Subject: Welding robot arm for our steel frame cells

Hello,

We build seat frames and small chassis parts. Our welding cells need a six-axis arc welding robot arm, supplied with its wire feeder and torch. We would take 2,000 a year. Our present torch cables whip about, catch on clamps and wear out, so no cable should hang round the wrist or torch.

The arm must carry 6 kg at the tool flange, torch included, with the load's centre up to 100 mm ahead of the flange and 60 mm off its axis. Our cells are laid out for a reach of 1,437 mm from the swivel axis to the wrist centre. We need 200°/s on the three main axes, 380°/s on roll and bend and 550°/s on the torch's twist. The swivel should get up to speed within half a second at full stretch. It must cover 300° in all, and the torch must turn 180° each way. Repeatability: ±0.1 mm.

Welding is with 1.2 mm steel wire at up to 15 m/min, 350 A at 60% duty, with shielding gas. A fitter should change the torch cable in 30 minutes. A torch neck taken off for cleaning must bring the wire back within 0.5 mm, without re-teaching.

The arm stands on our pedestal: four M16 threads on a 320 mm square. At floor level it may reach 500 mm behind the swivel axis, not counting our plugs. Complete with feeder and torch it may weigh 200 kg. Our controller supplies 200 V servo power, 24 V and 5 V, and senses collisions from motor current.

ISO 10218-1 applies. All axes must hold when power is cut, and the three main axes must not overrun if the controller fails.

We aim to pay about €12,000 for the arm, feeder and torch, without controller.

Regards,
Cell Engineering

The designer's answer:

**What the load asks of six axes**

Reach fixes the links. With the shoulder 160 mm ahead of the swivel axis, a 600 mm upper arm, and a 660 mm forearm offset 150 mm above the elbow, the wrist centre reaches 160 + 600 + √(660² + 150²) = 1,437 mm.

The flange lies 152 mm beyond the wrist centre, so the load acts at √(252² + 60²) = 259 mm. That is 15.25 N·m. The wrist, estimated at 4 kg and 85 mm out, adds 3.3 N·m.

Estimated masses are 17 kg for the upper arm, 21 for the elbow with feeder, 11 for the forearm and 3 for the harness. At full level stretch the shoulder holds 9.81 × (17×0.30 + 21×0.67 + 11×1.00 + 4×1.35 + 6×1.53 + 3×0.7) = 460 N·m.

**Keeping the torch cable off the clamps**

| Choice | Alternative | Why it loses |
|---|---|---|
| Cable through hollow roll and twist axes | Solid wrist, cable outside | Cheaper, but the cable swings among the clamps |
| Wrist held from one side | Fork | Second arm and bearing crowd the cable and widen the wrist |
| Feeder behind the elbow | Feeder on the floor | Wire is pushed through a long moving cable; here the torch cable is about 0.77 m. The price is some 5 kg on the arm |
| Cycloidal reducers on axes 1–3 | Strain wave | The size 32 unit used at the roll bears 100 N·m peak; the swivel needs over 400 to reach 200°/s in half a second |
| Wrist motors in the forearm | Motors at the wrist | Their mass would load bend, roll and elbow |

The passage is 40 mm through roll and twist, 35 mm in the torch mount and 32 mm in the feeder bracket's eye. The cable's 27 mm plug passes them all. A rotary connector at the torch keeps the twist axis from winding up the cable.

**Drives, axis by axis**

| Axis | Holding need, N·m | Rated / peak, N·m | Motor and ratio |
|---|---|---|---|
| Swivel | acceleration only | 229 / 687 | 750 W, 120:1 |
| Shoulder | 460 | 488 / 1,468 | 1.6 kW, 120:1 |
| Elbow | about 150 | 229 / 687 | 750 W, 120:1 |
| Roll | 18.6, plus the forearm's own imbalance | 25 / 75 | 150 W, 90:1 |
| Bend | 18.6 | 20 / 61 | 100 W, 80.4:1 |
| Twist | 6 × 9.81 × 0.06 = 3.5 | 11 / 33 | 100 W, 44.5:1 |

Outputs are motor torque × ratio × 0.8, except at the roll. Its large-bore unit drags 0.5 N·m, which is 0.17 N·m of the motor's 0.48, and leaves (0.48 − 0.5 × 26/78) × 90 × 0.9 = 25 N·m. That is why the roll gets 150 W, and a unit without lip seals on its input. The forearm's belt side and motors lie off the roll axis. Each 10 mm that its 11 kg stand off adds up to 1.1 N·m. A motor pulley of 29 teeth would give 21 N·m, with room for only about 20 mm. One of 26 has room for (25 − 18.6)/1.1 × 10 = 58 mm, and still reaches the 380°/s asked for.

The roll unit bears 40 / 100 N·m and the bend unit 33 / 73. The roll motor's full peak would give (1.43 − 0.17) × 90 × 0.9 = 102 N·m, so its amplifier must be limited to 3.7 A, which gives the table's 75. The cycloidal units carry their links on their own angular contact bearings. Their torque and moment ratings must still be checked on the supplier's sheets.

The swivel motor stands 71 mm off centre and drives a hollow reducer. The harness and welding cable can then rise through the middle, inside a guard tube of 45 mm bore.

**Turning the flange round a hole**

The twist motor's belt drives an 8 mm shaft through the bend unit. A 14:21 bevel pair and a 14:98 spur mesh lead on to the hollow flange.

- Motor peak gives 0.95 × 72/17 × 1.5 = 6.0 N·m in the transfer shaft. At its 3 mm pin hole that is about 88 MPa of nominal shear. The hole's notch and the overhung bevel wheel's bending come on top, so the shaft's fatigue strength must still be checked.
- Three springs of 42 N at 31 mm radius press a scissor gear with 4 N·m against the pinion's other flanks, and take the backlash out of the last mesh.
- The bevels keep 0.04 mm of backlash. At the wire, 100 mm off the axis, this is 0.04/15.75/7 × 100 = 0.036 mm. A sliding sleeve sets the mesh, and a screw under the wrist cap locks it.

**Wire, current and a neck that returns to its place**

Two V-grooved rolls drive the wire. Each lever turns its spring's 50 N into 50 × 51/12 = 210 N on the wire. The motor's 1,700°/s gives 283 × 24/28 × π × 0.0236 = 18 m/min.

350 A at 60% heats like 270 A steady. The welding cable has twelve 6 mm² cores, or 3.8 A/mm². The feeder is live, so a laminate foot and pinion, and an insulating plate and screw bushes at the feed motor, keep its voltage off the arm.

The copper neck is brazed with a steel armour tube into a spigot, clocked by a 2.5 mm diamond pin at 10.25 mm radius. The pin is relieved along the radius, so any neck goes on, although pin and spigot have only 0.02 mm of play each. Between two fittings the wire can move by 0.04/10.25 × 100 = 0.39 mm, and by the spigot's own 0.02 mm, together 0.41 mm. A round dowel at 8.5 mm in a drilled hole, with 0.09 mm of play in all, would allow 1.1 mm.

**Iron where it stands, aluminium where it swings**

At 2,000 a year and this price, sand casting suits the large cored bodies. Die-casting tools would be spread over too few pieces. Base and turret can be cheap iron. The upper arm cannot: the shoulder has 28 N·m in hand, which 10 kg more at mid-arm would use up.

| Pieces | Material | Process and what it asks |
|---|---|---|
| Base, turret | Cast iron | Sand cast, milled; at least 1.5° draft, and stock on machined faces |
| Upper arm, elbow, forearm, wrist, connector box | A356 | Sand cast, milled; the arm's core is held through two 56 mm windows |
| Arm, belt, junction and motor covers | PC-ABS | Moulded; 2.5 mm walls, draft, scalloped screw pockets |
| Torch shells | PA6-GF30 | Moulded |
| Input pinions | 16MnCr5 | Turned, hobbed, case-hardened; run-out groove for the hob |
| Wrist shafts, spur gears, quill | 42CrMo4 | Turned; teeth hobbed and induction-hardened |
| Bevel gears | Sintered steel | Pressed to shape, hardened, bore ground |
| Pulleys, torch bracket, feed plate | 6061-T6 | Turned, sawn or laser-cut, then milled or drilled |
| Motor plates; feeder bracket | DC01; S235 | Laser-cut; the bracket is bent |
| Torch current parts | Copper, brass | Turned; neck bent |
| Feeder and torch insulators | Phenolic laminate | Sawn or turned |

The upper arm is a box, about 146 × 66 mm with 9 mm walls. Taken as a rectangle, it sees some 12 MPa in bending at the shoulder's peak torque.

Motors, reducers, bearings, belts, seals, connectors, gas valve and feed gearmotor are bought. One motor plate serves both wrist motors, and the swivel and elbow share a motor type.

**Stopping and holding**

Every axis motor has a spring-applied brake. Pressed C45 pins in polyurethane sleeves stop axes 1–3. At peak drive torque, with the outstretched arm's weight added on the shoulder and elbow, they see:

- swivel: 687/0.190 × 72 mm on a 25 mm pin, 170 MPa
- shoulder: (1,468 + 460)/0.080 × 42 mm on 35 mm, about 240 MPa; the arm's side meets the pin at a slant, which leaves a lever of some 80 mm
- elbow: (687 + 150)/0.101 × 13 mm on 16 mm, 270 MPa

C45 yields at a little over 300 MPa. A 30 mm pin at the shoulder would see 380 and bend, so it has 35 mm, and a thinner sleeve.

**Cables, assembly and service**

The arm harness leaves the turret in a hose, runs under the upper arm's cover and enters the elbow. The welding cable is clamped outside that cover. The wrist motors' leads cross the roll axis beside the torch cable.

1. The centre gear gets its bearing before it enters the turret, because the inner ring cannot be backed afterwards. The swivel reducer follows, and the turret goes onto the base.
2. The upper arm arrives with both reducers bolted on.
3. The endless roll belt goes into the elbow before the wrist harness; then come roll unit, forearm and wrist.
4. Motor plates slide 1.5 mm each way to tension the belts.
5. Feeder, torch and covers follow. The welding cable and the connector box's lid come last.

The torch cable has an M20 union at each end and draws out through the forearm. Grease rooms have nipples and vent plugs.

**Check against the brief**

Three things are still to be worked out, and the model that follows doesn't have them: a cover for the feeder, stops on axes 1–3 that take a hit at full speed, and an overrun limit for roll and bend. All must be in before its release.

| Target | Verdict |
|---|---|
| 6 kg at the given centre | To be tested. On estimated masses the shoulder has 6% of its rated torque in hand, less what the feeder's cover takes, and the bend 7%. The roll's rated 25 N·m suffice as long as the forearm's 11 kg stand no more than 58 mm off its axis, which weighing must confirm. Cycloidal ratings to be confirmed |
| Reach 1,437 mm | Met |
| Speeds | Met: 225°/s on the main axes, 380 on the roll, 425 on the bend and 629 on the twist, at motor speeds up to 4,500, 5,700, 5,700 and 4,960 rpm (the last with the bend moving). The large motors run to 5,000 rpm, the small ones to 6,000 |
| Swivel up to speed in 0.5 s | To be tested: 3.49 rad/s × 61 kg·m² / 687 = 0.31 s, before turret and rotor inertia |
| Swivel 300°, torch ±180° | Met: 340° and ±205° |
| ±0.1 mm | To be tested |
| 15 m/min | Met: 18 |
| 350 A at 60%, with gas | To be tested for heating and flow |
| No cable round the wrist | Met: only the torch cable passes the wrist, and it runs inside. A lead for the arc voltage would have to loop outside under the bend axis, so there is none. The voltage is taken at the weld socket on the base; from there to the torch the two cables hide 350 × 0.0175 × (2.2/72 + 0.77/70) = 0.25 V, and their joints a little more |
| Cable change in 30 min | To be tested |
| Neck back within 0.5 mm | To be tested: 0.41 mm between two fittings at the drawn plays. Necks and torches are gauged to at most 0.045 mm of play together, which allows at most 0.045/10.25 × 100 + 0.045 = 0.48 mm, and each neck for its bend too. That is too near 0.5 to stand alone, so the fitter also turns the neck against its pin while tightening the nut. The reamed hole and the gauging make each neck dearer |
| Pedestal; 500 mm behind | Met: four 18 mm holes on a 320 mm square; 445 mm behind |
| 200 kg | Met on estimate as drawn: 177 kg, within the M10 lifting eye's 230. The feeder's cover, the stronger stops and the limits for roll and bend must keep within the other 23 kg |
| Controller supply | Met: 200 V axis motors; 24 V brakes, feed motor and gas valve; 5 V encoders |
| Hold without power; ISO 10218-1 | Holding to be tested. ISO 10218-1 is missed at the open, live feeder; the rest is to be assessed |
| No overrun on axes 1–3 | Missed: all three pins hold peak torque, but a full-speed hit bends any of them. At 225°/s the swivel alone brings 61 × 3.93²/2 = 470 J, before turret and rotor inertia. Pins, sleeves and the castings round them must be sized to stop the loaded arm from full speed |
| €12,000 | Not costed: castings and bought units have to be quoted first. The price is served by sand castings, iron below, sintered bevels, shared motors and catalogue reducers |

Roll, bend and twist have no hard stops. The brief asks for none there, but far past its range the roll would tear the wrist motors' leads, and the bend would kink the torch cable. Both therefore need a limit that works even if the controller fails. The feeder is open and live, so it relies on the cell's fence. I can't accept that, as people teach inside the fence: an insulating cover must enclose rolls, gears and live metal. It has to open for threading the wire and setting the knobs, let wire, cables and gas hose through, and clear the arm as the elbow turns. Its weight comes off the shoulder's 28 N·m. The neck bears about 180 N·m, or 770 N at the nozzle. The swivel's peak gives 480 N at full reach, but more than 770 N inside 0.9 m, and the shoulder's and elbow's peaks can exceed it too. A hard crash can therefore cost a neck. This stays open until the buyer tells us whether the controller's collision sensing keeps the force at the nozzle below 770 N. If it doesn't, the torch mount needs a breakaway coupling.

design.py (build123d, millimetres) builds the pieces and their assembly, and ends with product, the parts list, where each made piece names the folder of its shop programs. Part 1 of 5:

FILE: design.py
"""Six-axis arc welding robot with a hollow wrist: 6 kg payload, 1437 mm reach.

Each link has a frame of its own: X forward, Y to the robot's left, Z up, with the upper arm upright and the forearm level.
"""
import functools
import math
from bisect import bisect
from collections import defaultdict, namedtuple
from itertools import accumulate
from types import SimpleNamespace as Sizes

from build123d import *
from build123d.topology import SkipClean


# ---------------------------------------------------------------- Places and patterns
WAYS = {"+X": (1, 0, 0), "-X": (-1, 0, 0), "+Y": (0, 1, 0), "-Y": (0, -1, 0), "+Z": (0, 0, 1), "-Z": (0, 0, -1)}
HERE, CENTRE = Location(), [(0, 0)]


def spot(side, level, u=0, v=0):
    """A place on the face that looks toward side; u and v are the other two coordinates, in their order."""
    origin = {"X": (level, u, v), "Y": (u, level, v), "Z": (u, v, level)}[side[1]]
    return Plane(origin, x_dir=(0, 1, 0) if side[1] == "X" else (1, 0, 0), z_dir=WAYS[side]).location


def spots(side, level, points=CENTRE, within=HERE):
    return [within * spot(side, level, *p) for p in points]


def polar(r, angle, about=(0, 0)):
    return about[0] + r * math.cos(math.radians(angle)), about[1] + r * math.sin(math.radians(angle))


def ring(pcd, count, start=0, about=(0, 0)):
    return [polar(pcd / 2, start + 360 * k / count, about) for k in range(count)]


def corners(w, h, about=(0, 0)):
    return [(about[0] + a * w / 2, about[1] + b * h / 2) for a, b in ((1, -1), (1, 1), (-1, 1), (-1, -1))]


def oblong(u0, u1, v0, v1, r):
    """An outline is a chain of circles (u, v, r), anticlockwise, joined by their tangents; a negative r is a hollow."""
    return [(u1 - r, v0 + r, r), (u1 - r, v1 - r, r), (u0 + r, v1 - r, r), (u0 + r, v0 + r, r)]


def centred(w, h, r, about=(0, 0)):
    return [(*p, r) for p in corners(w - 2 * r, h - 2 * r, about)]


def grown(outline, by):
    return [(u, v, r + by) for u, v, r in outline]


def swung(points, angle, to):
    """Points or an outline, turned about the origin and moved."""
    return [(*polar(p[1], angle + 90, polar(p[0], angle, to)), *p[2:]) for p in points]


# ---------------------------------------------------------------- Axes
SHOULDER_OUT, SHOULDER_UP, ARM_LENGTH, ELBOW_OFFSET, FOREARM_LENGTH, WRIST_LENGTH = 160, 420, 600, 150, 660, 152
# Shoulder and bend count forward and downward, the elbow upward.
POSE = {"swivel": 0, "shoulder": 42, "elbow": 33, "roll": -32, "bend": 67, "twist": 117}
RANGES = {"swivel": (-170, 170), "shoulder": (-90, 155), "elbow": (-85, 180), "roll": (-190, 190), "bend": (-110, 130), "twist": (-205, 205)}
SPEEDS = {"swivel": 225, "shoulder": 225, "elbow": 225, "roll": 380, "bend": 425, "twist": 629}
SHOULDER, ELBOW_HUB, ROLL_AXIS, TIP = (SHOULDER_OUT, SHOULDER_UP), (0, ARM_LENGTH), (0, ELBOW_OFFSET), (FOREARM_LENGTH, 0)

BASE = HERE
TURRET = BASE * Rot(Z=POSE["swivel"])
ARM = TURRET * Pos(SHOULDER_OUT, 0, SHOULDER_UP) * Rot(Y=POSE["shoulder"])
ELBOW = ARM * Pos(Z=ARM_LENGTH) * Rot(Y=-POSE["elbow"])
FOREARM = ELBOW * Pos(Z=ELBOW_OFFSET) * Rot(X=POSE["roll"])
WRIST = FOREARM * Pos(X=FOREARM_LENGTH) * Rot(Y=POSE["bend"])
TORCH = WRIST * Pos(X=WRIST_LENGTH) * Rot(X=POSE["twist"])

# ---------------------------------------------------------------- Shop sizes
DRAFT, STOCK, SHELL, LEAD_IN = 1.5, 3, 2.5, 0.4
SLIP = 0.04  # on the diameter of a shaft
BEARING_FIT = 0.01  # off the seat of a pressed outer ring
PRESS = 0.04  # on the diameter of a pressed pin or sleeve
PILOT_PLAY = 0.08  # in the large milled seats, between milled flats, and in a sintered bore
DOWEL_FIT = 0.02  # a hole is reamed so much under to hold its dowel, or over to slip off it
MILL_ZONE, JIG_ZONE = 0.02, 0.04  # position tolerance of a close hole, from the mill and from a drill jig
CLAMP_GAP = 0.1  # stays open, so that the screws clamp the bearing
GAUGE = 6  # the pin or blade that sets an axis to its zero
THIN_SHEET, SHEET, PLATE, THICK_PLATE = 1.9, 2.66, 4.76, 9.53
CLIP_WALL, CLIP_TAB = 2, 9  # cable clips DIN 3016
PITCH = {3: 0.5, 4: 0.7, 5: 0.8, 6: 1, 8: 1.25, 10: 1.5, 12: 1, 14: 1.5, 20: 1.5, 25: 1.5, 27: 1.5}
CLEARANCE = {3: 3.4, 4: 4.5, 5: 5.5, 6: 6.6, 8: 9, 10: 11}
COUNTERBORE = {3: 6.5, 4: 8, 5: 10, 6: 11, 8: 15, 10: 18}
CAP_HEAD = {3: 5.5, 4: 7, 5: 8.5, 6: 10, 8: 13, 10: 16}
HEX_KEY = {3: 2.5, 4: 3, 5: 4, 6: 5, 8: 6, 10: 8}

# ---------------------------------------------------------------- Bought drive units
# Servo torques are in N m at the rated 3000 rpm; the large motors run to 5000 rpm, the small ones to 6000.
SERVO_100 = Sizes(watts=100, torque=0.32, peak=0.95, square=40, corner=4, pilot=30, pilot_h=2.5, pcd=46, screw=3, flange=0,
                  shaft=8, shaft_l=25, key=0, stator=48, brake=26, encoder=20, encoder_d=38, socket=0, socket_h=0, grams=650)
SERVO_150 = Sizes(watts=150, torque=0.48, peak=1.43, square=40, corner=4, pilot=30, pilot_h=2.5, pcd=46, screw=3, flange=0,
                  shaft=8, shaft_l=25, key=0, stator=60, brake=26, encoder=20, encoder_d=38, socket=20, socket_h=4, grams=800)
SERVO_750 = Sizes(watts=750, torque=2.39, peak=7.16, square=80, corner=4, pilot=70, pilot_h=3, pcd=90, screw=5, flange=8,
                  shaft=19, shaft_l=35, key=6, stator=72, brake=33, encoder=22, encoder_d=66, socket=24, socket_h=8, grams=3100)
SERVO_1600 = Sizes(watts=1600, torque=5.09, peak=15.3, square=130, corner=10, pilot=110, pilot_h=6, pcd=145, screw=8, flange=12,
                   shaft=22, shaft_l=45, key=6, stator=104, brake=20, encoder=26, encoder_d=96, socket=30, socket_h=13, grams=8400)
SWIVEL_RV = Sizes(size="50C, hollow", flange=222, flange_t=22, pcd=206, count=12, screw=8, body=186, seat=68, spigot=8,
                  carrier=160, bore=52, ratio=32, module=1.25, grams=14600)
SHOULDER_RV = Sizes(size="100N", flange=204, flange_t=22, pcd=188, count=16, screw=8, body=172, seat=62, spigot=10,
                    carrier=154, bore=40, ratio=40, module=1.25, grams=13000)
ELBOW_RV = Sizes(size="42N", flange=159, flange_t=18, pcd=146, count=12, screw=6, body=133, seat=56, spigot=8,
                 carrier=116, bore=36, ratio=40, module=0.8, grams=6300)
CARRIER_PILOT, CARRIER_SEAL, SEAL_GAP = 4, 52, 1.5  # an O-ring of 2 is squeezed by a quarter
# The strain wave units are flat ones with a large bore. Their inputs run in shielded bearings, without lip seals; drag is in N m at full speed.
ROLL_WAVE = Sizes(ratio=30, flange=132, body=110, output=96, shaft=56, bore=46, drag=0.5)
BEND_WAVE = Sizes(ratio=50, body=90, pilot=54, output=72, shaft=26, bore=21)
BEARINGS = {"688": (8, 16, 5), "608": (8, 22, 7), "626": (6, 19, 6), "6812": (60, 78, 10), "RB6013": (60, 90, 13)}

# ---------------------------------------------------------------- Gears and belts
CENTRE_TEETH, SWIVEL_TEETH, INPUT_TEETH, CRANK_TEETH, PINION_W = 90, 24, 18, 54, 12
KEYWAY_RELIEF = 7  # the cross hole that a pinion's blind keyway runs out into
BEVEL_MODULE, BEVEL_PINION, BEVEL_WHEEL, BEVEL_W, BEVEL_BACKLASH = 1.5, 14, 21, 6, 0.04
RING_MODULE, RING_TEETH, TRANSFER_TEETH, RING_SHIFT = 0.8, 98, 14, 0.3
BELT_PITCH, BELT_W, BELT_BACK, PULLEY_W, PULLEY_RIM, PULLEY_HUB, GROOVE_W, GROOVE_DEPTH = 3, 9, 1.3, 10, 1.5, 9, 2, 1.2  # HTD 3M
ROLL_PULLEYS, BEND_PULLEYS, TWIST_PULLEYS = (26, 78), (23, 37), (17, 72)
ROLL_HUB, TAKE_UP = 7, 1.5  # a motor plate slides so far each way

# ---------------------------------------------------------------- Overrun stops
# Solid pins, pressed deep into the castings, in polyurethane sleeves. Each holds its drive's peak torque, but a hit at full speed bends it; stops that take one are still to be worked out.
SWIVEL_STOP = Sizes(d=25, socket=45, buffer=36, high=72)
SHOULDER_STOP = Sizes(d=35, socket=45, buffer=56, high=56)
ELBOW_STOP = Sizes(d=16, socket=25, buffer=24, high=13)

# ---------------------------------------------------------------- Base, behind the fixture
FOOT, FOOT_H, ANCHOR_SQUARE, ANCHOR_HOLE, ANCHOR_PAD_D, ANCHOR_PAD_H = 380, 24, 320, 18, 42, 30  # four M16 anchors
DRUM, BASE_H, BASE_WALL, BASE_MOUTH = centred(332, 332, 125), 176, 9, 234
DECK_UNDER, DECK_TOP = 92, 112
NECK_FACE, NECK_W, NECK_H, NECK_WALL = -215, 196, 142, 18
BOX_BACK, BOX_W, BOX_BOTTOM, BOX_FLOOR, BOX_TOP, BOX_WALL, BOX_END_WALL = -410, 190, 16, 23, 138, 7, 10
BOX_MID, BOX_CENTRE = (BOX_BOTTOM + BOX_TOP) / 2, ((BOX_BACK + NECK_FACE) / 2, 0)
BOX_OPENING, BOX_LID, GASKET_T, GASKET_SQUEEZE = (132, 162, 10), (172, 184, 10), 2, 0.3
BOX_MOUTH = centred(*BOX_OPENING, BOX_CENTRE)
CABLE_WINDOW = centred(110, 58, 14, (0, 56))
POWER_SOCKET, SIGNAL_SOCKET, WELD_SOCKET, GAS_SOCKET = (0, -21), (46, 26), (-42, 26), (2, 26)
POWER_CUT_OUT, POWER_SCREWS = (82, 35), (103, 32)  # size 16B housing
# The socket's modules by their contacts' rating in A, and the frame's earth contact, which makes first and breaks last
POWER_PINS = {40: [(-24, 9 * j) for j in (-1, 0, 1)], 16: [(x, 7 * j - 10.5) for x in (-12, -5) for j in range(4)],
              10: [(x, 6 * j - 9) for x in (3, 8, 13, 19, 24, 29) for j in range(4)]}
EARTH_CONTACT, EARTH_BAR, EARTH_PLACE, EARTH_PAD = (-35, 0), (76, 10, 8), (-334, -14), 2
EARTH_WAYS = [(7 * k, 0) for k in range(-3, 4)]
BOARD, BOARD_T, BOARD_HOLES, STANDOFF_H = (100, 50), 1.6, corners(90, 40), 6
STOP_PLACE, STOP_LUG_W = (-190, 0), 24
DRAIN, DRAIN_D, DRAIN_SEAL, DRAIN_UP, DRAIN_FACE = (0, 68), 8.5, 16, 102, 162
GUARD_TUBE, GUARD_BORE, GUARD_COLLAR, GUARD_TOP = 50, 45, 62, 262
SEAL_CONE, SEAL_CONE_L = 3.6, 5  # the 20 degree lead-in of DIN 3760

# ---------------------------------------------------------------- Turret
TURRET_UNDER = DECK_TOP + SWIVEL_RV.seat
TURRET_TOP, TURRET_R, TURRET_RIM, TURRET_DRUM_R, TURRET_DECK, CENTRE_BOSS = 254, 168, 206, 150, 14, 205
SWIVEL_MOTOR = (-SWIVEL_RV.module * (CENTRE_TEETH + SWIVEL_TEETH) / 2, 0)
SHOULDER_MOTOR_FACE, SHOULDER_CARRIER_FACE, SHOULDER_SHROUD, SHOULDER_RING_R = 15, -12, -71, 113
# height, back to front, right to left
COLUMN = [(200, 50, 150, -56, 46, 3.5, 0), (250, 50, 176, -66, 46, 3.5, 0), (300, 54, 212, -67, 28, 4.5, 0),
          (345, 60, 238, -66, 10, 5, 0), (400, 70, 250, -62, 4, 5, 0)]
DECK_PORTS = [(-118, 56), (-118, -56)]
SWIVEL_ZERO = polar(160, 45)  # the gauge pin drops through the rim into the base
BUMPER, BUMPER_FACE, BUMPER_BOSS = polar(144, -111, SHOULDER), -84, 66
EYE_PLACE, EYE_FACE, EYE_SEAT, EYE_THREAD = (SHOULDER_OUT, -16), SHOULDER_UP + SHOULDER_RING_R + 7, 28, 20  # for a lifting eye DIN 580 M10, 230 kg

# ---------------------------------------------------------------- Upper arm
ARM_PARTING, ARM_PAD = -126, -162
ARM_SHOULDER_FACE = SHOULDER_CARRIER_FACE - SHOULDER_RV.seat
ELBOW_MOTOR_FACE, ELBOW_CARRIER_FACE = -3, -29
ARM_ELBOW_FACE = ELBOW_CARRIER_FACE - ELBOW_RV.seat
SHOULDER_HUB_R, ELBOW_HUB_R, ARM_WALL = 105, 82, 9
# along the arm, back to front, outer to inner face
ARM_ROWS = [(10, -96, 94, -142, -97, 4), (80, -110, 68, -152, -93, 4), (160, -122, 36, -157, -92, 4.5), (290, -130, 16, -158, -92, 4.5),
            (410, -122, 20, -158, -92, 4.5), (510, -102, 44, -156, -93, 4), (595, -72, 68, -146, -98, 4)]
HOSE_LINE, HOSE_LOW, HOSE_HIGH, HOSE_D, WELD_CABLE_D = -52, 168, 490, 34, 16
ARM_MID = (HOSE_LOW + HOSE_HIGH) / 2
ARM_COVER = [(-28, HOSE_LOW + 38, 20), (480, ARM_MID, -498), (-28, HOSE_HIGH - 38, 20), (-74, HOSE_HIGH - 38, 20), (400, ARM_MID, 506), (-74, HOSE_LOW + 38, 20)]
ARM_FLAT = [(-14, HOSE_LOW - 4, 13), (480, ARM_MID, -494), (-14, HOSE_HIGH + 4, 13), (-78, HOSE_HIGH + 4, 13), (400, ARM_MID, 511), (-78, HOSE_LOW - 4, 13)]
ARM_COVER_H = 40
ARM_WINDOWS, ARM_WINDOW_D = [(HOSE_LINE, 260), (HOSE_LINE, 400)], 56
BRIDGE_FOOT, BRIDGE_RISE, BRIDGE_HOSE, BRIDGE_END, BRIDGE_W = 18, 40, 45, 69, 28
ARM_BOSSES, ARM_BOSS_FACE = [(24, 140), (8, 425)], -160
STOP_RIB, STOP_RIB_FACE = [(*polar(99, -145, ELBOW_HUB), 8), (*ELBOW_HUB, 106), (*polar(99, -80, ELBOW_HUB), 8), (*ELBOW_HUB, -90)], -78

# ---------------------------------------------------------------- Elbow housing
ELBOW_FRONT, ELBOW_BACK, ELBOW_LEDGE, ELBOW_RIGHT, ELBOW_LEFT, ELBOW_EAR, ELBOW_BACK_WALL = 172, 38, 136, -41, 46, -89, 12
ELBOW_DISC_R, ELBOW_SHROUD, BARREL_R, BARREL_BACK_R = 88, -82, 73, 62
ELBOW_SIDE = [(0, 0, ELBOW_DISC_R + 2), (88, -58, 16), (ELBOW_FRONT - 6, -12, 12), (ELBOW_FRONT - 6, 136, 12), (62, 130, 14), (22, 114, -22)]
ELBOW_CHEEK = [(64, -68, 7), (88, -57, 15), (ELBOW_FRONT - 4, -13, 9), (ELBOW_FRONT - 8, 130, 13), (ELBOW_LEDGE + 3, 130, 13),
               (ELBOW_LEDGE - 30, -16, -20), (80, -47, -12)]
HOSE_ENTRY, GAS_EXIT, HOSE_EAR_BACK = (147, 72), (-58, 86), 129
ROLL_MOTOR, LEAD_EXIT, CABLE_MOUTH, CABLE_MOUTH_D = (4, 50), (4, 10), (0, 168), 66
ROLL_BAY, ROLL_PLATE_TOP = (28, ELBOW_LEDGE - 11, 28, 74), 70.5
ELBOW_BUMPER, ELBOW_BUMPER_FACE, ELBOW_BUMPER_BOSS = polar(101, 20), -76, 36
BARREL_PAD, BARREL_PAD_FACE, BARREL_BOSS = (136, 162), -75, (160, 182)
JUNCTION_BOX, JUNCTION_BOX_H, JUNCTION_MOUTH = oblong(-86, 43, -18, 75, 9), 10, oblong(-70, 32, -9, 73, 6)
GUIDE_TUBE, PASSAGE = 44, 40  # the clear way for the torch cable through the roll and twist axes

# ---------------------------------------------------------------- Forearm
FOREARM_ROOT, ROLL_FACE, ROLL_WEB, TUNNEL = 174, 202, 14, 90
BELT_RIM, BELT_FLOOR, BELT_CASE_BACK, BEND_SEAT, COVER_H = -104, -95, -76, -88, 26
BELT_CASE = [(*TIP, 50), (376, 42, 62), (244, 100, 26), (216, 26, 22), (260, 16, 22), (322, -8, -42)]
BELT_SLOPE, BEND_BELT, TWIST_BELT, ROLL_BELT = -12.5, 101.5, 113.5, 143
TWIST_MOTOR, BEND_MOTOR = polar(-396, BELT_SLOPE, TIP), polar(-322, BELT_SLOPE, TIP)
HUMP, HUMP_FACE, HUMP_LEDGE, MOTOR_LID_H = swung(oblong(-48, 116, -37, 33, 18), BELT_SLOPE, TWIST_MOTOR), 26, 8, 22
# along the forearm, top to bottom (counted downward), right to left
FOREARM_ROWS = [(205, -69, 69, -69, 69, 2, 0), (250, -70, 62, -74, 56, 2.3, -6), (300, -74, 54, -80, 26, 3, -24), (400, -78, 42, -85, -20, 4, -52),
                (490, -66, 30, -87, -54, 4, -71), (575, -52, 20, -90, -78, 4, -84)]
FOREARM_RIB, BELT_PANEL, COVER_LIP = [(296, -34, 4), (500, -24, 4)], [(392, 72, 12), (640, 12, 20)], (1.5, 7)
COVER_SLOT = 1  # the belt cover's screw holes are so much longer than wide, for its shrinkage
LEAD_PAD = -33

# ---------------------------------------------------------------- Wrist
WRIST_FACE, WRIST_INNER, WRIST_BACK, HEAD_FACE, HEAD_R = -65, -24, -36, 136, 56
GREASE_CAP, GREASE_CAP_D, GREASE_CAP_H = (71, -23), 54, 9
WRIST_SIDE = [(-12, -12, 28), (*GREASE_CAP, 32), (108, -14, 18), (108, 14, 18), (-12, 12, 28)]
WRIST_BOSSES, WRIST_BOSS_LINE, WRIST_RIB = [(46, 39), (80, 37)], -50, oblong(22, 30, 30, 44, 3)
TRANSFER_OUT = RING_MODULE * (RING_TEETH + TRANSFER_TEETH) / 2
SLEEVE_D, SLEEVE_PLAY, SLEEVE, WRIST_SHAFT, BEVEL_ROOM, BEVEL_HUB, BEVEL_PIN, BEVEL_PIN_IN = 25, 0.02, (22, 96), 8, 34.5, 14, 3, 3.5
QUILL_D, QUILL, QUILL_SPIGOT, QUILL_FLANGE, QUILL_FLANGE_T, PINION_ROOM = 20, (70.5, 112), 29, 50, 3.8, 25
QUILL_BORE, QUILL_CORD, QUILL_SEAL, PULLEY_PIN_L = 12, 1.5, (14, 4), 20
TWIST_JOURNAL, TRANSFER_JOURNAL = WRIST_SHAFT + BEARING_FIT / 2, WRIST_SHAFT + BEARING_FIT  # k5 and m5
RING_GEAR, SCISSOR_W, RING_ROOM, RING_TAIL, RING_SEAL, PINION_BEARING = (104, 114), 5, SLEEVE[1], 50, (58, 4), 119
SCISSOR_SPRING = Sizes(d=5, wire=0.9, coils=7, fitted=12, free=15, out=31, count=3)
TWIST_BEARING, FLANGE_JOINT, BEARING_RING_END, BEND_ZERO = 125, 128, 147, 20
HEAD_GASKET_T, HEAD_SEAM = 1, 0.8
FLANGE_D, FLANGE_DOWEL = 70, (0, 31)  # tool flange: 40 H7 pilot, six M4 on a circle of 60, one 4 H7 dowel

# ---------------------------------------------------------------- Torch
TORCH_BODY, TORCH_HALF = [(54, -22, 12), (166, -22, 12), (190, -12, 11), (190, 13, 11), (54, 16, 12)], 25
TORCH_HUMP = [(66, 17, 11), (122, 17, 11), (116, 30, 11), (64, 30, 11)]
MOUNT_D, MOUNT_T, TORCH_BRACKET_W, TORCH_BRACKET_T = 98, 10, 38.1, 19.05
MOUNT_COLLAR, MOUNT_END = 29, 41
TORCH_BLOCK, BLOCK_HALF, BUSH_D, BUSH_COLLAR, TUBE_D, GAS_WAY = (92, 150), 31.75 / 2, 25, 4, 20, 6.8
BLOCK_FOOT, BLOCK_H, NECK_DOWEL, LINER_D, LINER_BORE, LINER_LOCK, LINER_BITE = 35, 50.8, (0, 10.25), 4, 1.6, 52, 0.15
TUBE_START, TUBE_SHOULDER = TORCH_BLOCK[0] - BUSH_COLLAR - CLAMP_GAP, TORCH_BLOCK[1] + BUSH_COLLAR
TUBE_HEAD, TUBE_FLATS, KEY_T, ADAPTER_MOUTH, NECK_NUT_D = 28, 22, 12, 58, 32
BLOCK_DOWELS, BLOCK_DOWEL, BLOCK_DOWEL_IN = [(TORCH_BLOCK[0] + 7, 9), (TORCH_BLOCK[1] - 7, -9)], (6, 28), 10
UNION, UNION_L, UNION_NUT, PLUG_L, ROTARY_L = 20, 10, 27, 30, 50  # the torch cable's M20 x 1.5 unions
NECK_D, NECK_BORE, JACKET_D, DIFFUSER_D, NOZZLE_INSULATOR_D = 15.875, 11.112, 21, 16, 19
NECK_START, NECK_STRAIGHT, NECK_RADIUS, NECK_BEND, NECK_END = 188, 58, 80, 32, 52
NECK_SEAT, NOZZLE_START, TIP_SEAT, NOZZLE_END, STICK_OUT, WIRE_D = 184, 18, 70, 98, 15, 1.2
ARMOUR_D, ARMOUR_BORE, ARMOUR_START, ARMOUR_SHORT = 19.05, 16.05, 192, 6
NECK_THREAD, NECK_SOCKET_D, NECK_SOCKET_END = 27, 25, 202
TIP_ENTRY, TIP_CONE = 2.6, 118
NECK_PIN, NECK_PLAY = (2.5, 8), 0.02  # a diamond pin; the spigot's play on the diameter

# ---------------------------------------------------------------- Wire feeder
FEEDER_TILT, FEEDER_BACK, FEEDER_UP, SHELF_BEND = 8, 120, 82, 42
FEED_FACE, FOOT_TOP, FOOT_REBATE, INSULATOR_T, COLLAR_T = 14, -33, -48, 3, 2
FEED_FOOT = (-70, 70, -36, FEED_FACE, -FEEDER_UP, FOOT_TOP)
ROLL_D, ROLL_SPREAD, FEED_TEETH, FEED_PINION_TEETH, POST_SPREAD, POST_TOP = 24, 22, 28, 24, 61, 20
WIRE_SUNK, VEE_ANGLE, VEE_FLOOR = 0.2, 40, 0.6  # the wire's centre lies so far under the rim of a roll
ROLL_DOWN, PRESS_UP = WIRE_SUNK - ROLL_D / 2, (BEARINGS["626"][1] + WIRE_D) / 2
FEED_MESH = math.degrees(math.acos(2 * ROLL_SPREAD / (FEED_TEETH + FEED_PINION_TEETH)))
FEED_SHAFT = (0, ROLL_DOWN - ROLL_SPREAD * math.tan(math.radians(FEED_MESH)))
LEVER_FRONT, LEVER_PIVOT, LEVER_TOP, SPRING_L, SPRING_D, SPRING_WIRE = 4, (10, 32), 40, 22, 9.5, 1.6
FEED_HUB, FEED_HUB_FLATS, FEED_PINION_Z = 14, 11, (1, 11)
OUTLET_UNDER, OUTLET_TOP, OUTLET_L, OUTLET_END, LUG_OUT, LUG_CLIP = 21, 15, 29, 42, 14, -49
LUG_W, LUG_T, LUG_BARREL, LUG_L = 22, 2, 17, 38  # cable lug DIN 46234 8-70
CLIP_SEAT = -OUTLET_UNDER - (LUG_BARREL + WELD_CABLE_D) / 2 - CLIP_WALL - PLATE
ROD_LINE, ROD_PIVOT, ROD_L, ROD_EYE, ROD_SLOT, ROD_PIN_L, ROD_PIN_IN = LEVER_FRONT + THICK_PLATE / 2, 13, 65, 12, 6.4, 24, 16  # eye bolt DIN 444 M5
GUIDE_NOSE, GUIDE_BORE, GUIDE_MOUTH, GUIDE_SCREW_UP, INLET_JOINT = -36, 2, 5, 10.3, (-20, -14)
GAS_VALVE = (-74, 124)
CABLE_EYE, CABLE_EYE_D = 181, 32  # round the torch cable, the bracket keeps fingers from the roll belt

# ---------------------------------------------------------------- Where the units lie in their links
SWIVEL_AT = spot("+Z", DECK_TOP)
SHOULDER_AT, SHOULDER_CASE_AT = spot("-Y", SHOULDER_CARRIER_FACE, *SHOULDER), spot("-Y", SHOULDER_CARRIER_FACE)
ELBOW_AT, ELBOW_CASE_AT = spot("-Y", ELBOW_CARRIER_FACE), spot("-Y", ELBOW_CARRIER_FACE, *ELBOW_HUB)
ROLL_AT, AHEAD, PIVOT, TIP_AT = spot("+X", 0, *ROLL_AXIS), spot("+X", 0), spot("-Y", 0), spot("-Y", 0, *TIP)
TRANSFER_AT = spot("+X", 0, -TRANSFER_OUT, 0)
MOTOR_AT = {"Swivel": spot("-Z", TURRET_TOP, *SWIVEL_MOTOR) * Rot(Z=-90), "Shoulder": spot("-Y", SHOULDER_MOTOR_FACE, *SHOULDER) * Rot(Z=180),
            "Elbow": spot("-Y", ELBOW_MOTOR_FACE) * Rot(Z=135), "Roll": spot("+X", ELBOW_LEDGE, *ROLL_MOTOR),
            "Bend": spot("-Y", BELT_FLOOR, *BEND_MOTOR) * Rot(Z=BELT_SLOPE + 180), "Twist": spot("-Y", BELT_FLOOR, *TWIST_MOTOR) * Rot(Z=BELT_SLOPE)}
PANEL_AT, BOX_LID_AT = spot("-X", BOX_BACK, 0, BOX_MID), spot("+Z", BOX_TOP, *BOX_CENTRE)
EARTH_BAR_AT, DRAIN_AT = spot("+Z", BOX_FLOOR + EARTH_PAD, *EARTH_PLACE), spot("+Y", DRAIN_FACE, DRAIN[0], DRAIN_UP)
BOARD_AT = spot("+Z", BOX_FLOOR + STANDOFF_H, BOX_CENTRE[0], 56)
ARM_COVER_AT, JUNCTION_AT, ROLL_PLATE_AT = spot("-Y", ARM_PAD), spot("+X", ELBOW_FRONT), spot("+X", ELBOW_LEDGE)
BELT_COVER_AT, MOTOR_LID_AT, GEAR_COVER_AT = spot("-Y", BELT_RIM), spot("+Y", HUMP_FACE), spot("-X", WRIST_BACK, -TRANSFER_OUT, 0)
CAP_AT, STOP_AT = spot("-Y", WRIST_FACE, *GREASE_CAP), spot("+Z", NECK_H - 2, *STOP_PLACE)
BUMPER_AT, ELBOW_BUMPER_AT = spot("-Y", BUMPER_FACE, *BUMPER), spot("-Y", ELBOW_BUMPER_FACE, *ELBOW_BUMPER)
HUMP_ENTRY = spot("-Y", 0, *TWIST_MOTOR) * Rot(Z=BELT_SLOPE) * spot("+X", 108, 3, -12)
# The rooms of the bevel gears and of the ring gear each have a nipple, and a vent on the far side of the mesh.
WRIST_NIPPLES = [spot("+Z", 38, 0, -TRANSFER_OUT), spot("-Z", 5 - HEAD_R, sum(RING_GEAR) / 2, 0)]
WRIST_VENTS = [spot("-Z", -41, 0, -TRANSFER_OUT), spot("+Z", HEAD_R - 5, sum(RING_GEAR) / 2, 0)]
BRIDGES = [spot("-Y", ARM_PAD, HOSE_LINE + BRIDGE_HOSE, z) * Rot(Z=180) for z in (HOSE_LOW, HOSE_HIGH)]
FEEDER_BRACKET_AT = spot("-X", ELBOW_BACK, *ROLL_AXIS) * Rot(Z=90)
FEEDER_AT = (Pos(ELBOW_BACK - 2.5 * PLATE, 0, ELBOW_OFFSET - SHELF_BEND) * Rot(Y=FEEDER_TILT) * Pos(-FEEDER_BACK, 0, FEEDER_UP - 1.5 * PLATE))
FEED_PLATE_AT = FEEDER_AT * spot("-Y", FEED_FACE + THICK_PLATE)
FEED_MOTOR_AT = FEEDER_AT * spot("-Y", FEED_FACE + THICK_PLATE + INSULATOR_T, *FEED_SHAFT)
POSTS = [FEEDER_AT * Pos(X=x) for x in (POST_SPREAD, -POST_SPREAD)]
LEVERS = [FEEDER_AT * spot("-Y", LEVER_FRONT + THICK_PLATE), FEEDER_AT * spot("+Y", LEVER_FRONT) * Rot(Z=180)]
ROLLS = spots("-Y", FEED_FACE, [(x, ROLL_DOWN) for x in (ROLL_SPREAD, -ROLL_SPREAD)], FEEDER_AT)
PRESS_ROLLS = spots("-Y", LEVER_FRONT, [(x, PRESS_UP) for x in (ROLL_SPREAD, -ROLL_SPREAD)], FEEDER_AT)
PIVOTS = spots("-Y", FEED_FACE, [(k * LEVER_PIVOT[0], LEVER_PIVOT[1]) for k in (1, -1)], FEEDER_AT)
OUTLET_AT, INLET_AT, CLIP_ARM_AT = POSTS[0] * spot("+X", 9), POSTS[1] * spot("-X", -9), FEEDER_AT * Pos(Z=CLIP_SEAT)
VALVE_AT, HOSE_GLAND_AT = spot("-X", ELBOW_BACK - PLATE, *GAS_VALVE), spot("-Y", ELBOW_EAR + 1, *HOSE_ENTRY)
NOZZLE_AT = Pos(NECK_START + NECK_STRAIGHT, 0, -NECK_RADIUS) * Rot(Y=NECK_BEND) * Pos(NECK_END, 0, NECK_RADIUS) * AHEAD
OVER = Rot(X=180)

# ---------------------------------------------------------------- Cable clips: link, bore, the screw's place with X toward the ring
LINKS = {"base": BASE, "turret": TURRET, "upper arm": ARM, "elbow housing": ELBOW, "forearm": FOREARM, "wrist": WRIST, "torch": TORCH}
CLIPS = {
    "Box harness clip": ("base", 18, [spot("+Z", BOX_FLOOR, -243, 26) * Rot(Z=-90)]),
    "Box weld clip": ("base", WELD_CABLE_D, [spot("+Z", BOX_FLOOR, -259, -46) * Rot(Z=90)]),
    "Battery clip": ("base", 26, [spot("+Z", BOX_FLOOR, -315, -48) * Rot(Z=-90)]),
    "Turret hose clip": ("turret", HOSE_D, [spot("+Z", TURRET_TOP, -26, -120)]),
    "Turret weld clip": ("turret", WELD_CABLE_D, [spot("+Z", TURRET_TOP, -76, -98) * Rot(Z=-30)]),
    "Turret lead clip": ("turret", 12, [spot("+Z", TURRET_TOP, -25, 80)]),
    "Arm hose clip": ("upper arm", HOSE_D, spots("-Y", ARM_PAD, [(HOSE_LINE - HOSE_D / 2 - CLIP_TAB, z) for z in (HOSE_LOW, HOSE_HIGH)])),
    "Arm weld clip": ("upper arm", WELD_CABLE_D, [b * Pos(BRIDGE_HOSE + WELD_CABLE_D / 2 + CLIP_TAB, 0, BRIDGE_RISE + SHEET) * Rot(Z=180 + lean)
                                                  for b, lean in zip(BRIDGES, (0, 45))]),
    "Elbow lead clip": ("elbow housing", 9, [spot("+X", ELBOW_BACK + ELBOW_BACK_WALL, -4, 115) * Rot(Z=90)]),
    "Feeder weld clip": ("elbow housing", WELD_CABLE_D, [CLIP_ARM_AT * Pos(FEED_FOOT[1] + LUG_OUT - WELD_CABLE_D / 2 - CLIP_TAB, LUG_CLIP, PLATE)]),
    "Forearm lead clip": ("forearm", 8, [spot("+Y", LEAD_PAD, 412, 40) * Rot(Z=90)]),
    }

# ---------------------------------------------------------------- Screws: link, places on the joint face, thread, grip, length, head
Screws = namedtuple("Screws", "link at d grip length head", defaults=["ISO4762"])
BUTTON, COUNTERSUNK, SUNK_HEAD = "ISO7380", "ISO10642", {3: 6.7}
# Cap screws are class 12.9 and the others 10.9, set with thread locker unless they carry current
# Nipples, the connector plate and the wrist's covers take sealant


def case_screws(link, at, rv, length):
    return Screws(link, spots("-Z", rv.seat, ring(rv.pcd, rv.count, 180 / rv.count), at), rv.screw, rv.flange_t, length)


def quartered(pcd, *angles):
    return [p for a in angles for p in ring(pcd, 4, a)]


def motor_screws(link, axis, servo, length):
    """The large motors are screwed on through their flange, the small ones through their plate."""
    at = spots("-Z" if servo.flange else "+Z", 0, ring(servo.pcd, 4, 45), MOTOR_AT[axis])
    return Screws(link, at, servo.screw, servo.flange or SHEET, length, "ISO4762" if servo.flange else BUTTON)


SCREWS = {
    "Swivel carrier screw": Screws("base", spots("-Z", 0, ring(130, 12, 15), SWIVEL_AT), 10, DECK_TOP - DECK_UNDER, 35),
    "Swivel case screw": case_screws("turret", SWIVEL_AT, SWIVEL_RV, 35),
    "Swivel motor screw": motor_screws("turret", "Swivel", SERVO_750, 16),
    "Earth screw": Screws("base", spots("+Z", 0, [(-32, 0), (32, 0)], EARTH_BAR_AT), 5, EARTH_BAR[2] + 0.6, 16),
    "Box screw": Screws("base", spots("-X", NECK_FACE, [(-68, 48), (68, 48), (-52, 108), (52, 108)]), 6, BOX_END_WALL, 20),
    "Box lid screw": Screws("base", spots("+Z", 0, [*corners(150, 164), (-75, 0), (75, 0), (0, -86), (0, 86)], BOX_LID_AT), 4,
                            SHEET + GASKET_T - GASKET_SQUEEZE, 12, BUTTON),
    "Panel screw": Screws("base", spots("+Z", 0, corners(150, 92), PANEL_AT), 5, PLATE, 12, BUTTON),
    "Socket screw": Screws("base", spots("+Z", PLATE, corners(*POWER_SCREWS, POWER_SOCKET), PANEL_AT), 4, 4, 10),
    "Board screw": Screws("base", spots("+Z", 0, BOARD_HOLES, BOARD_AT), 3, BOARD_T, 5),
    "Shoulder carrier screw": Screws("turret", spots("-Z", 0, quartered(132, -30, -11, 11, 30), SHOULDER_AT), 10, 16, 30),
    "Shoulder case screw": case_screws("upper arm", SHOULDER_CASE_AT, SHOULDER_RV, 35),
    "Shoulder motor screw": motor_screws("turret", "Shoulder", SERVO_1600, 25),
    "Elbow carrier screw": Screws("elbow housing", spots("-Z", 0, quartered(98, -16, 16), ELBOW_AT), 8, 17, 30),
    "Elbow case screw": case_screws("upper arm", ELBOW_CASE_AT, ELBOW_RV, 30),
    "Elbow motor screw": motor_screws("elbow housing", "Elbow", SERVO_750, 20),
    "Arm cover screw": Screws("upper arm", spots("-Y", ARM_PAD, corners(75, 200, (HOSE_LINE - 1.5, ARM_MID))), 4, 3, 10),
    "Bridge screw": Screws("upper arm", [p for b in BRIDGES for p in spots("+Z", 0, [(8, -7), (8, 7)], b)], 5, SHEET, 10),
    "Roll case screw": Screws("elbow housing", spots("+Z", ELBOW_FRONT, ring(121, 12, 15), ROLL_AT), 5, 10, 20),
    # Eight places of ten, each in line with the open end of the forearm; the two under the motors stay free.
    "Roll output screw": Screws("forearm", spots("+X", ROLL_FACE, ring(76, 10, 144)[:8]), 6, ROLL_WEB, 25),
    "Roll motor screw": motor_screws("elbow housing", "Roll", SERVO_150, 8),
    "Roll plate screw": Screws("elbow housing", spots("+X", ELBOW_LEDGE, [(-30, 8), (-30, 52), (-17, 14)]), 4, SHEET, 8, BUTTON),
    "Junction cover screw": Screws("elbow housing", spots("+X", ELBOW_FRONT, [(-80, 0), (-80, 56), (37.5, 0), (37.5, 56)]), 4, 3, 10),
    "Bend motor screw": motor_screws("forearm", "Bend", SERVO_100, 8),
    "Twist motor screw": motor_screws("forearm", "Twist", SERVO_100, 8),
    "Motor plate screw": Screws("forearm", [p for m in ("Twist", "Bend") for p in spots("+Z", 0, [(-28, 0), (35, 12)], MOTOR_AT[m])], 4, SHEET, 8, BUTTON),
    "Bend case screw": Screws("forearm", spots("+Z", -BEND_SEAT, ring(84, 8, 22.5), TIP_AT), 3, BEND_SEAT - BELT_FLOOR, 12),
    "Bend output screw": Screws("wrist", spots("+Y", WRIST_FACE, [p for a in (51, 73, 107, 129) for p in ring(60, 2, a)]), 4, 33, 40),
    "Quill screw": Screws("wrist", spots("-Y", WRIST_FACE, [p for a in (60, 120) for p in ring(41, 2, a)]), 3, QUILL_FLANGE_T, 12, COUNTERSUNK),
    "Belt cover screw": Screws("forearm", spots("-Y", BELT_RIM, [(705, 0), (510, -7.5), (322, 39.5), (209, 62), (310, 110.5), (530, 70.5)]), 4, 8, 16),
    "Motor lid screw": Screws("forearm", spots("+Y", HUMP_FACE, swung([(-26, 28.5), (94, 28.5), (94, -32.5), (12, -32.5)], BELT_SLOPE, TWIST_MOTOR)), 4, 3, 10),
    "Gear cover screw": Screws("wrist", spots("+Z", 0, corners(26, 34), GEAR_COVER_AT), 3, THIN_SHEET, 8),
    "Cap screw": Screws("wrist", spots("+Z", 0, ring(44, 4, 45), CAP_AT), 3, GREASE_CAP_H - 4, 10),
    "Bearing ring screw": Screws("wrist", spots("+X", HEAD_FACE, ring(101, 6, 30)), 4, 8, 16),
    "Ring gear screw": Screws("torch", spots("+X", FLANGE_JOINT - WRIST_LENGTH, ring(50, 6, 30)), 3, 13, 20),
    "Mount screw": Screws("torch", spots("+X", 0, ring(60, 6)), 4, MOUNT_T, 16),
    "Torch bracket screw": Screws("torch", spots("-X", MOUNT_T, [(-6, -42), (6, -42)]), 6, MOUNT_T, 25, BUTTON),
    "Torch block screw": Screws("torch", spots("-Z", -BLOCK_FOOT, [(110, 0), (132, 0)]), 6, TORCH_BRACKET_T - 6.5, 25),
    "Right shell screw": Screws("torch", spots("-Y", -BLOCK_HALF, [(100, -19), (142, -19)]), 4, 3, 10),
    "Left shell screw": Screws("torch", spots("+Y", BLOCK_HALF, [(100, -19), (142, -19)]), 4, 3, 10),
    "Feeder bracket screw": Screws("elbow housing", spots("-X", ELBOW_BACK, corners(94, 48, ROLL_AXIS)), 6, PLATE, 16),
    "Feeder foot screw": Screws("elbow housing", spots("-Z", -FEEDER_UP, corners(104, 28, (0, -12)), FEEDER_AT), 6, PLATE, 20, BUTTON),
    "Feed plate screw": Screws("elbow housing", spots("+Y", FEED_FACE, [(-36, -64), (36, -64)], FEEDER_AT), 6, THICK_PLATE, 25),
    "Post screw": Screws("elbow housing", [p for post in POSTS for p in spots("+Y", FEED_FACE, [(0, -12), (0, -24)], post)], 4, THICK_PLATE, 20),
    "Feed motor screw": Screws("elbow housing", spots("+Z", 0, [(-19, -15), (19, -15), (0, 26)], FEED_MOTOR_AT), 4, INSULATOR_T + THICK_PLATE + COLLAR_T, 20),
    "Feed roll screw": Screws("elbow housing", ROLLS, 6, 17, 25),
    "Pressure roll screw": Screws("elbow housing", PRESS_ROLLS, 6, 7, 16),
    "Outlet screw": Screws("elbow housing", spots("+X", FEED_FACE, [(9, 6), (9, 19)], OUTLET_AT), 5, THICK_PLATE, 20),
    "Weld terminal screw": Screws("elbow housing", spots("-Y", -OUTLET_UNDER, [(0, LUG_OUT)], OUTLET_AT), 8, LUG_T + 2, 14),
    "Centre guide screw": Screws("elbow housing", spots("-Y", FEED_FACE, [(0, GUIDE_SCREW_UP)], FEEDER_AT), 4, 19.05, 25),
    "Clip arm screw": Screws("elbow housing", spots("+Z", 0, [(42, -26), (62, -26)], CLIP_ARM_AT), 5, PLATE, 14, BUTTON),
    # These close the threads for a lifting eye and for the user's fittings.
    "Turret blanking screw": Screws("turret", spots("+Z", EYE_FACE, [EYE_PLACE]), 10, 0, 12, BUTTON),
    "Elbow blanking screw": Screws("elbow housing", [spot("-Y", BARREL_PAD_FACE, *BARREL_PAD), *spots("-Y", ELBOW_EAR + 1, [(162, 104), (148, 28)]),
                                                     spot("-Z", -71, 84, 34), spot("-Z", -73.5, 84, -20)], 6, 0, 8, BUTTON),
    "Wrist blanking screw": Screws("wrist", [*(spot("+Z", z, x, WRIST_BOSS_LINE) for x, z in WRIST_BOSSES), spot("-Z", -50.5, 56, -54)], 5, 0, 8, BUTTON),
    **{f"{name} screw": Screws(link, at, 5, CLIP_WALL, 10 if name == "Arm weld clip" else 8) for name, (link, _, at) in CLIPS.items()},
}

# ---------------------------------------------------------------- Dowels: link, the piece that they are pressed halfway into, places, size
# Beside a reducer's pilot stands a diamond pin, with X along the radius.
Dowel = namedtuple("Dowel", "link into at d length diamond", defaults=[False])
DOWELS = {
    "Swivel dowel": Dowel("base", "Base", [SWIVEL_AT * Pos(X=65)], 8, 20, diamond=True),
    "Shoulder dowel": Dowel("turret", "Turret", [SHOULDER_AT * Rot(Z=45) * Pos(X=66)], 8, 20, diamond=True),
    "Elbow dowel": Dowel("elbow housing", "Elbow housing", [ELBOW_AT * Rot(Z=225) * Pos(X=49)], 6, 16, diamond=True),
    "Roll dowel": Dowel("forearm", "Forearm", [spot("-X", ROLL_FACE, 0, 38) * Rot(Z=90)], 6, 16, diamond=True),
    "Bend dowel": Dowel("wrist", "Wrist body", [spot("-Y", WRIST_FACE) * Rot(Z=25) * Pos(X=30)], 4, 10, diamond=True),
    "Key dowel": Dowel("torch", "Torch block", [spot("+X", TORCH_BLOCK[1], 0, -21)], 6, 24),
    "Bracket dowel": Dowel("torch", "Torch bracket", spots("-X", MOUNT_T, [(-14.5, -40.5), (14.5, -40.5)]), 5, 18),
    "Post dowel": Dowel("elbow housing", "Feed plate", [post * spot("-Y", FEED_FACE, 0, -18) for post in POSTS], 4, 12),
    "Guide dowel": Dowel("elbow housing", "Feed plate", spots("-Y", FEED_FACE, [(-5.5, GUIDE_SCREW_UP), (5.5, GUIDE_SCREW_UP)], FEEDER_AT), 3, 10),
}


# ---------------------------------------------------------------- Lofted bodies
def section(x, y0, y1, z0, z1, n, mid, slope, side):
    """The outline across X at x: y0 to y1 wide at height mid, z0 to z1 high. n: 2 an ellipse, 3 full, 6 nearly square; (above, below) if they differ. Both halves lean in from mid by slope, the draft."""
    y, half, edges = (y0 + y1) / 2, (y1 - y0) / 2, []
    for high, power in zip((z1 - mid, z0 - mid), n if isinstance(n, tuple) else (n, n)):
        if abs(high) < 1e-6:
            edges.append(Edge.make_line((x, y1, mid), (x, y0, mid)))
            continue
        lean = min(slope * abs(high), 0.6 * half)
        turns = [k * math.pi / 400 for k in range(401)]
        rise = [abs(math.sin(t)) ** (2 / power) if 0 < k < 400 else 0 for k, t in enumerate(turns)]
        fine = [Vector(x, y + (half - lean * r) * math.copysign(abs(math.cos(t)) ** (2 / power), math.cos(t)), mid + high * r) for t, r in zip(turns, rise)]
        run = [0, *accumulate((b - a).length for a, b in zip(fine, fine[1:]))]
        spots = [(bisect(run, s := run[-1] * k / 12) - 1, s) for k in range(1, 12)]
        points = [fine[0], *(fine[i] + (fine[i + 1] - fine[i]) * ((s - run[i]) / (run[i + 1] - run[i])) for i, s in spots), fine[-1]]
        ways = [Vector(0, -lean, way * high).normalized() * (run[-1] / 12) for way in (1, -1)]
        edges.append(Edge.make_spline(points, ways, parameters=list(range(13)), scale=False))
    return Wire([edges[side < 0], Edge.make_line((x, y0, mid), (x, y1, mid))] if side else edges)


def rounded(s, depth, how):
    """Rows that close the end s over depth: a "dome", a barrel about "y" or "z" (which narrows at its tip, for draft), or "flat" with an edge of that radius."""
    x, y0, y1, z0, z1, n, mid = s
    y, out = (y0 + y1) / 2, []
    for f in (0.12, 0.2, 0.3, 0.4, 0.5, 0.6, 0.7, 0.8, 0.87, 0.93, 0.97, 0.99, 1):
        fy, fz = {"dome": (f, f), "y": (1, f), "z": (f, 1 - (1 - f) ** 4 * 1.3), "flat": (1, 1)}[how]
        edge = abs(depth) * (1 - f) * (how == "flat")
        out.append((x + depth * (1 - math.sqrt(1 - f * f)), y + (y0 - y) * fy + edge, y + (y1 - y) * fy - edge, mid + (z0 - mid) * fz + edge, mid + (z1 - mid) * fz - edge, n, mid))
    return out


def even(rows):
    """Rows at even steps, on curves that pass through the given ones and never overshoot them: a loft through uneven sections bulges."""
    flat = [(*r[:5], *(r[5] if isinstance(r[5], tuple) else (r[5], r[5])), r[6]) for r in rows]
    steps = [math.hypot(b[0] - a[0], max(abs(v - u) for u, v in zip(a[1:5], b[1:5]))) for a, b in zip(flat, flat[1:])]
    rates = [[(v - u) / h for u, v in zip(a, b)] for a, b, h in zip(flat, flat[1:], steps)]
    slopes = [rates[0], *([2 * p * q / (p + q) if p * q > 0 else 0 for p, q in zip(a, b)] for a, b in zip(rates, rates[1:])), rates[-1]]
    out, count = [], min(max(round(sum(steps) / 15), 20), 40)
    for i in range(count):
        s, k = i * sum(steps) / (count - 1), 0
        while k < len(steps) - 1 and s > steps[k]:
            s, k = s - steps[k], k + 1
        t, h = s / steps[k], steps[k]
        r = [(1 + 2 * t) * (1 - t) ** 2 * a + t * (1 - t) ** 2 * h * p + t * t * (3 - 2 * t) * b + t * t * (t - 1) * h * q for a, b, p, q in zip(flat[k], flat[k + 1], slopes[k], slopes[k + 1])]
        out.append((*r[:5], (r[5], r[6]), r[7]))
    return out


def laid(rows, wall, start, end, past):
    rows = [(*r[:5], r[5] if len(r) > 5 else 2.5, r[6] if len(r) > 6 else (r[3] + r[4]) / 2) for r in rows]
    if wall:
        slope = lambda k, i: (rows[min(k + 1, len(rows) - 1)][i] - rows[max(k - 1, 0)][i]) / (rows[min(k + 1, len(rows) - 1)][0] - rows[max(k - 1, 0)][0])
        rows = [(r[0], *(r[i] + wall * math.hypot(1, slope(k, i)) * (1 if i % 2 else -1) for i in range(1, 5)), *r[5:]) for k, r in enumerate(rows)]
    for way, how in ((1, start), (-1, end)):
        first, rest = (rows[0], rows[1:]) if way > 0 else (rows[-1], rows[-2::-1])
        first = (first[0] + way * (wall if how else -past * bool(wall)), *first[1:])
        rows = ((rounded(first, way * max(how[0] - wall, 1), how[1]) if how else [first]) + rest)[::way]
    return even(rows)


def body(rows, wall=0.0, start=None, end=None, side=0, past=1.0, draft=1.5, at=Plane.XY):
    """A smooth solid along X through rows (x, y0, y1, z0, z1, n, mid); n and mid may be left off; mid = z0 (a flat bottom) is for solid bodies with square or dome ends only.
    start, end: (depth, "dome", "y", "z" or "flat") closes that end inside the first or last x, round or with an edge radius, and the next row lies further in than depth; None cuts it square and leaves it open.
    With wall: the room inside, which runs past an open end. side: 1 or -1 gives only what lies above or below mid; a room then reaches 1 past it, so that a half shell is the one less the other. at: where X, Y and Z lie."""
    rows = [(*r[:6], r[6] - side * bool(wall)) for r in laid(rows, wall, start, end, past)]
    near = [(rows[max(k - 1, 0)], rows[min(k + 1, len(rows) - 1)]) for k in range(len(rows))]
    steep = [min(math.hypot(1, max(abs(b[1] - a[1]), abs(b[2] - a[2])) / (b[0] - a[0])), 4) for a, b in near]
    return Solid.make_loft([at * section(*r, math.tan(math.radians(draft)) * s, side) for r, s in zip(rows, steep)])


# ---------------------------------------------------------------- Shapes
def flat(axis, level):
    """The sketch plane square to an axis, with the coordinates of spot()."""
    return {"X": Plane.YZ.offset(level), "Y": Plane.XZ.offset(-level), "Z": Plane.XY.offset(level)}[axis[-1]]

def contour(outline):
    """The face inside a chain of circles."""
    if len(outline) == 1:
        return Face(Wire.make_circle(outline[0][2], Plane((*outline[0][:2], 0))))
    normals = [math.degrees(math.atan2(b[1] - a[1], b[0] - a[0]) - math.acos((a[2] - b[2]) / math.dist(a[:2], b[:2])))
               for a, b in zip(outline, outline[1:] + outline[:1])]
    edges = []
    for k, (a, b) in enumerate(zip(outline, outline[1:] + outline[:1])):
        sweep = (normals[k] - normals[k - 1]) % 360 - 360 * (a[2] < 0)
        edges.append(Edge.make_three_point_arc(*(polar(a[2], normals[k - 1] + sweep * f, a) for f in (0, 0.5, 1))))
        edges.append(Edge.make_line(polar(a[2], normals[k], a), polar(b[2], normals[k], b)))
    return Face(Wire(edges))


def prism(axis, start, end, outline):
    return Solid.extrude(flat(axis, start) * contour(outline), Vector(WAYS["+" + axis[-1]]) * (end - start))


def slab(axis, start, end, outline, edge=0, draft=DRAFT):
    """An outline drawn from a parting with draft, its far edge rounded."""
    way = Vector(WAYS["+" + axis]) * math.copysign(1, end - start)
    solid = prism(axis, start, end, outline)
    walls = [f for f in solid.faces() if abs(f.normal_at().dot(way)) < 0.5]
    solid = solid.draft(walls, Plane(flat(axis, start).origin, z_dir=way), draft)
    return solid.fillet(edge, solid.faces().sort_by(Axis((0, 0, 0), way))[-1].edges()) if edge else solid


def spun(profile, at=HERE):
    """A solid of revolution about the Z of at, from corners (r, z) or (r, z, corner radius)."""
    face = Face(Wire.make_polygon([p[:2] for p in profile]))
    for p in profile:
        if len(p) == 3:
            face = face.fillet_2d(p[2], [face.vertices().sort_by_distance((*p[:2], 0))[0]])
    return at * Solid.revolve(Plane.XZ * face, 360, Axis.Z)


def rod(d, start, end, at=HERE):
    return at * Solid.make_cylinder(d / 2, abs(end - start), Plane.XY.offset(min(start, end)))


def block(x0, x1, y0, y1, z0, z1):
    return Solid.make_box(x1 - x0, y1 - y0, z1 - z0, Plane((x0, y0, z0)))


def hexagon(across, start, end):
    return Solid.extrude(Face(Wire.make_polygon([(*p, start) for p in ring(across / math.cos(math.pi / 6), 6)])), (0, 0, end - start))


def remove(*solids):
    with SkipClean():
        add(list(solids), clean=False, mode=Mode.SUBTRACT)


# ---------------------------------------------------------------- Features
# Each feature shapes the piece that is being built and is noted with it, so that its program takes the same sizes.
FEATURES, NOTED = {}, []


def piece(make):
    @functools.cache
    @functools.wraps(make)
    def built(*sizes):
        NOTED.append([])
        part = make(*sizes)
        FEATURES[id(part)] = NOTED.pop()
        return part
    return built


def features(part, *kinds):
    return [f for f in FEATURES.get(id(part), []) if f.kind in kinds]


def note(kind, **sizes):
    NOTED[-1].append(Sizes(kind=kind, **sizes))


def casting(skin, *rooms):
    add(skin)
    for room in rooms:
        remove(room)
    note("casting", skin=skin, rooms=rooms)


def skim(side, level, outline=None, height=2 * STOCK):
    """A machined face: within an outline and up to a height, or right across the piece."""
    sign = int(side[0] + "1")
    remove(prism(side, level, level + sign * (height if outline else 50), outline or centred(2000, 2000, 1)))
    note("skim", at=[spot(side, level)], side=side, level=level, outline=outline, depth=height)


def window(side, level, outline, depth):
    remove(prism(side, level, level - int(side[0] + "1") * depth, outline))
    note("window", at=[spot(side, level)], side=side, level=level, outline=outline, depth=depth)


def point_of(d):
    """The height of a 140 degree drill point."""
    return d / 2 * math.tan(math.radians(20))


def drill(at, d, depth, blind=False, countersink=0):
    mouth = [(countersink / 2, 0), (d / 2, (d - countersink) / 2)] if countersink else [(d / 2, 0)]
    remove(*(spun([(0, 0), *mouth, (d / 2, -depth), (0, -depth - point_of(d) * blind)], p) for p in at))
    note("drill", at=at, d=d, depth=depth, blind=blind, countersink=countersink)


def ream(at, d, depth):
    """A blind H7 hole; its pilot is drilled a little deeper."""
    pilot = round(d - (0.2 if d <= 13 else 0.5), 1)
    remove(*(spun([(0, 0), (d / 2, 0), (d / 2, -depth), (pilot / 2, -depth), (pilot / 2, -depth - 1), (0, -depth - 1 - point_of(pilot))], p) for p in at))
    note("ream", at=at, d=d, depth=depth, pilot=pilot)


def bore(at, d, depth, seat=False, above=0):
    """A flat-bottomed hole; a seat is finished to H7 and has a lead-in."""
    mouth = [(d / 2 + LEAD_IN, 0), (d / 2, -LEAD_IN)] if seat else [(d / 2, above)]
    remove(*(spun([(0, mouth[0][1]), *mouth, (d / 2, -depth), (0, -depth)], p) for p in at))
    note("bore", at=at, d=d, depth=depth, seat=seat, above=above)


def tap(at, d, depth, through=False):
    core = round(d - PITCH[d] + 0.001, 1)
    drilled = depth if through else depth + 2 * PITCH[d]
    end = [(0, -depth)] if through else [(core / 2, -depth), (core / 2, -drilled), (0, -drilled - point_of(core))]
    remove(*(spun([(0, 0), (d / 2, 0), (d / 2, -depth), *end], p) for p in at))
    note("tap", at=at, d=d, depth=depth, core=core, drilled=drilled, through=through)


def funnel(at, mouth):
    """A 60 degree cone that leads the wire's end into a hole."""
    depth = mouth / 2 / math.tan(math.radians(30))
    remove(spun([(0, 0), (mouth / 2, 0), (0, -depth)], at))
    note("funnel", at=[at], d=mouth, depth=depth)


def tap_for(name, place=HERE, through=0, first=None):
    """The threads for a set of screws, in a piece that lies at place in its link; through is the wall that they pierce."""
    s = SCREWS[name]
    tap([place.inverse() * p for p in s.at[:first]], s.d, through or math.ceil(s.length - s.grip + 1.5 * PITCH[s.d]), bool(through))


def clear_for(name, place=HERE, sunk=0):
    """The clearance holes for a set of screws, their heads sunk so deep."""
    s = SCREWS[name]
    mouths = [place.inverse() * p * Pos(Z=s.grip + sunk) for p in s.at]
    drill(mouths, CLEARANCE[s.d], s.grip + sunk, countersink=SUNK_HEAD[s.d] if s.head == COUNTERSUNK else 0)
    if sunk:
        bore(mouths, COUNTERBORE[s.d], sunk)


def ream_for(name, grip=0):
    pin = DOWELS[name]
    ream(pin.at, pin.d - grip, pin.length / 2)


def ream_over(name, place, through=0, first=None, play=0):
    """The holes for the dowels' free halves, in a made piece that lies at place in its link; through is the wall that they pierce from its far side."""
    pin = DOWELS[name]
    ream([place.inverse() * p * (Pos(Z=through) if through else OVER) for p in pin.at[:first]], pin.d + play, (through or pin.length / 2) + 1)


def room_for(name, place):
    """The hole for a dowel's free half, in a bought unit that lies at place in its link."""
    pin = DOWELS[name]
    remove(*(rod(pin.d + 0.02, 0, pin.length / 2 + 1, place.inverse() * p) for p in pin.at))


def zero_notch(side, level, about, angle, radii, depth=GAUGE):
    """One of the two notches that take the gauge across a joint when its axis stands at zero"""
    window(side, level, [(*polar(r, angle, about), GAUGE / 2) for r in radii], depth)


def points_of(name, place=HERE):
    return [tuple((place.inverse() * p).position)[:2] for p in SCREWS[name].at]


def holes_for(name, place=HERE):
    return [[(*p, CLEARANCE[SCREWS[name].d] / 2)] for p in points_of(name, place)]
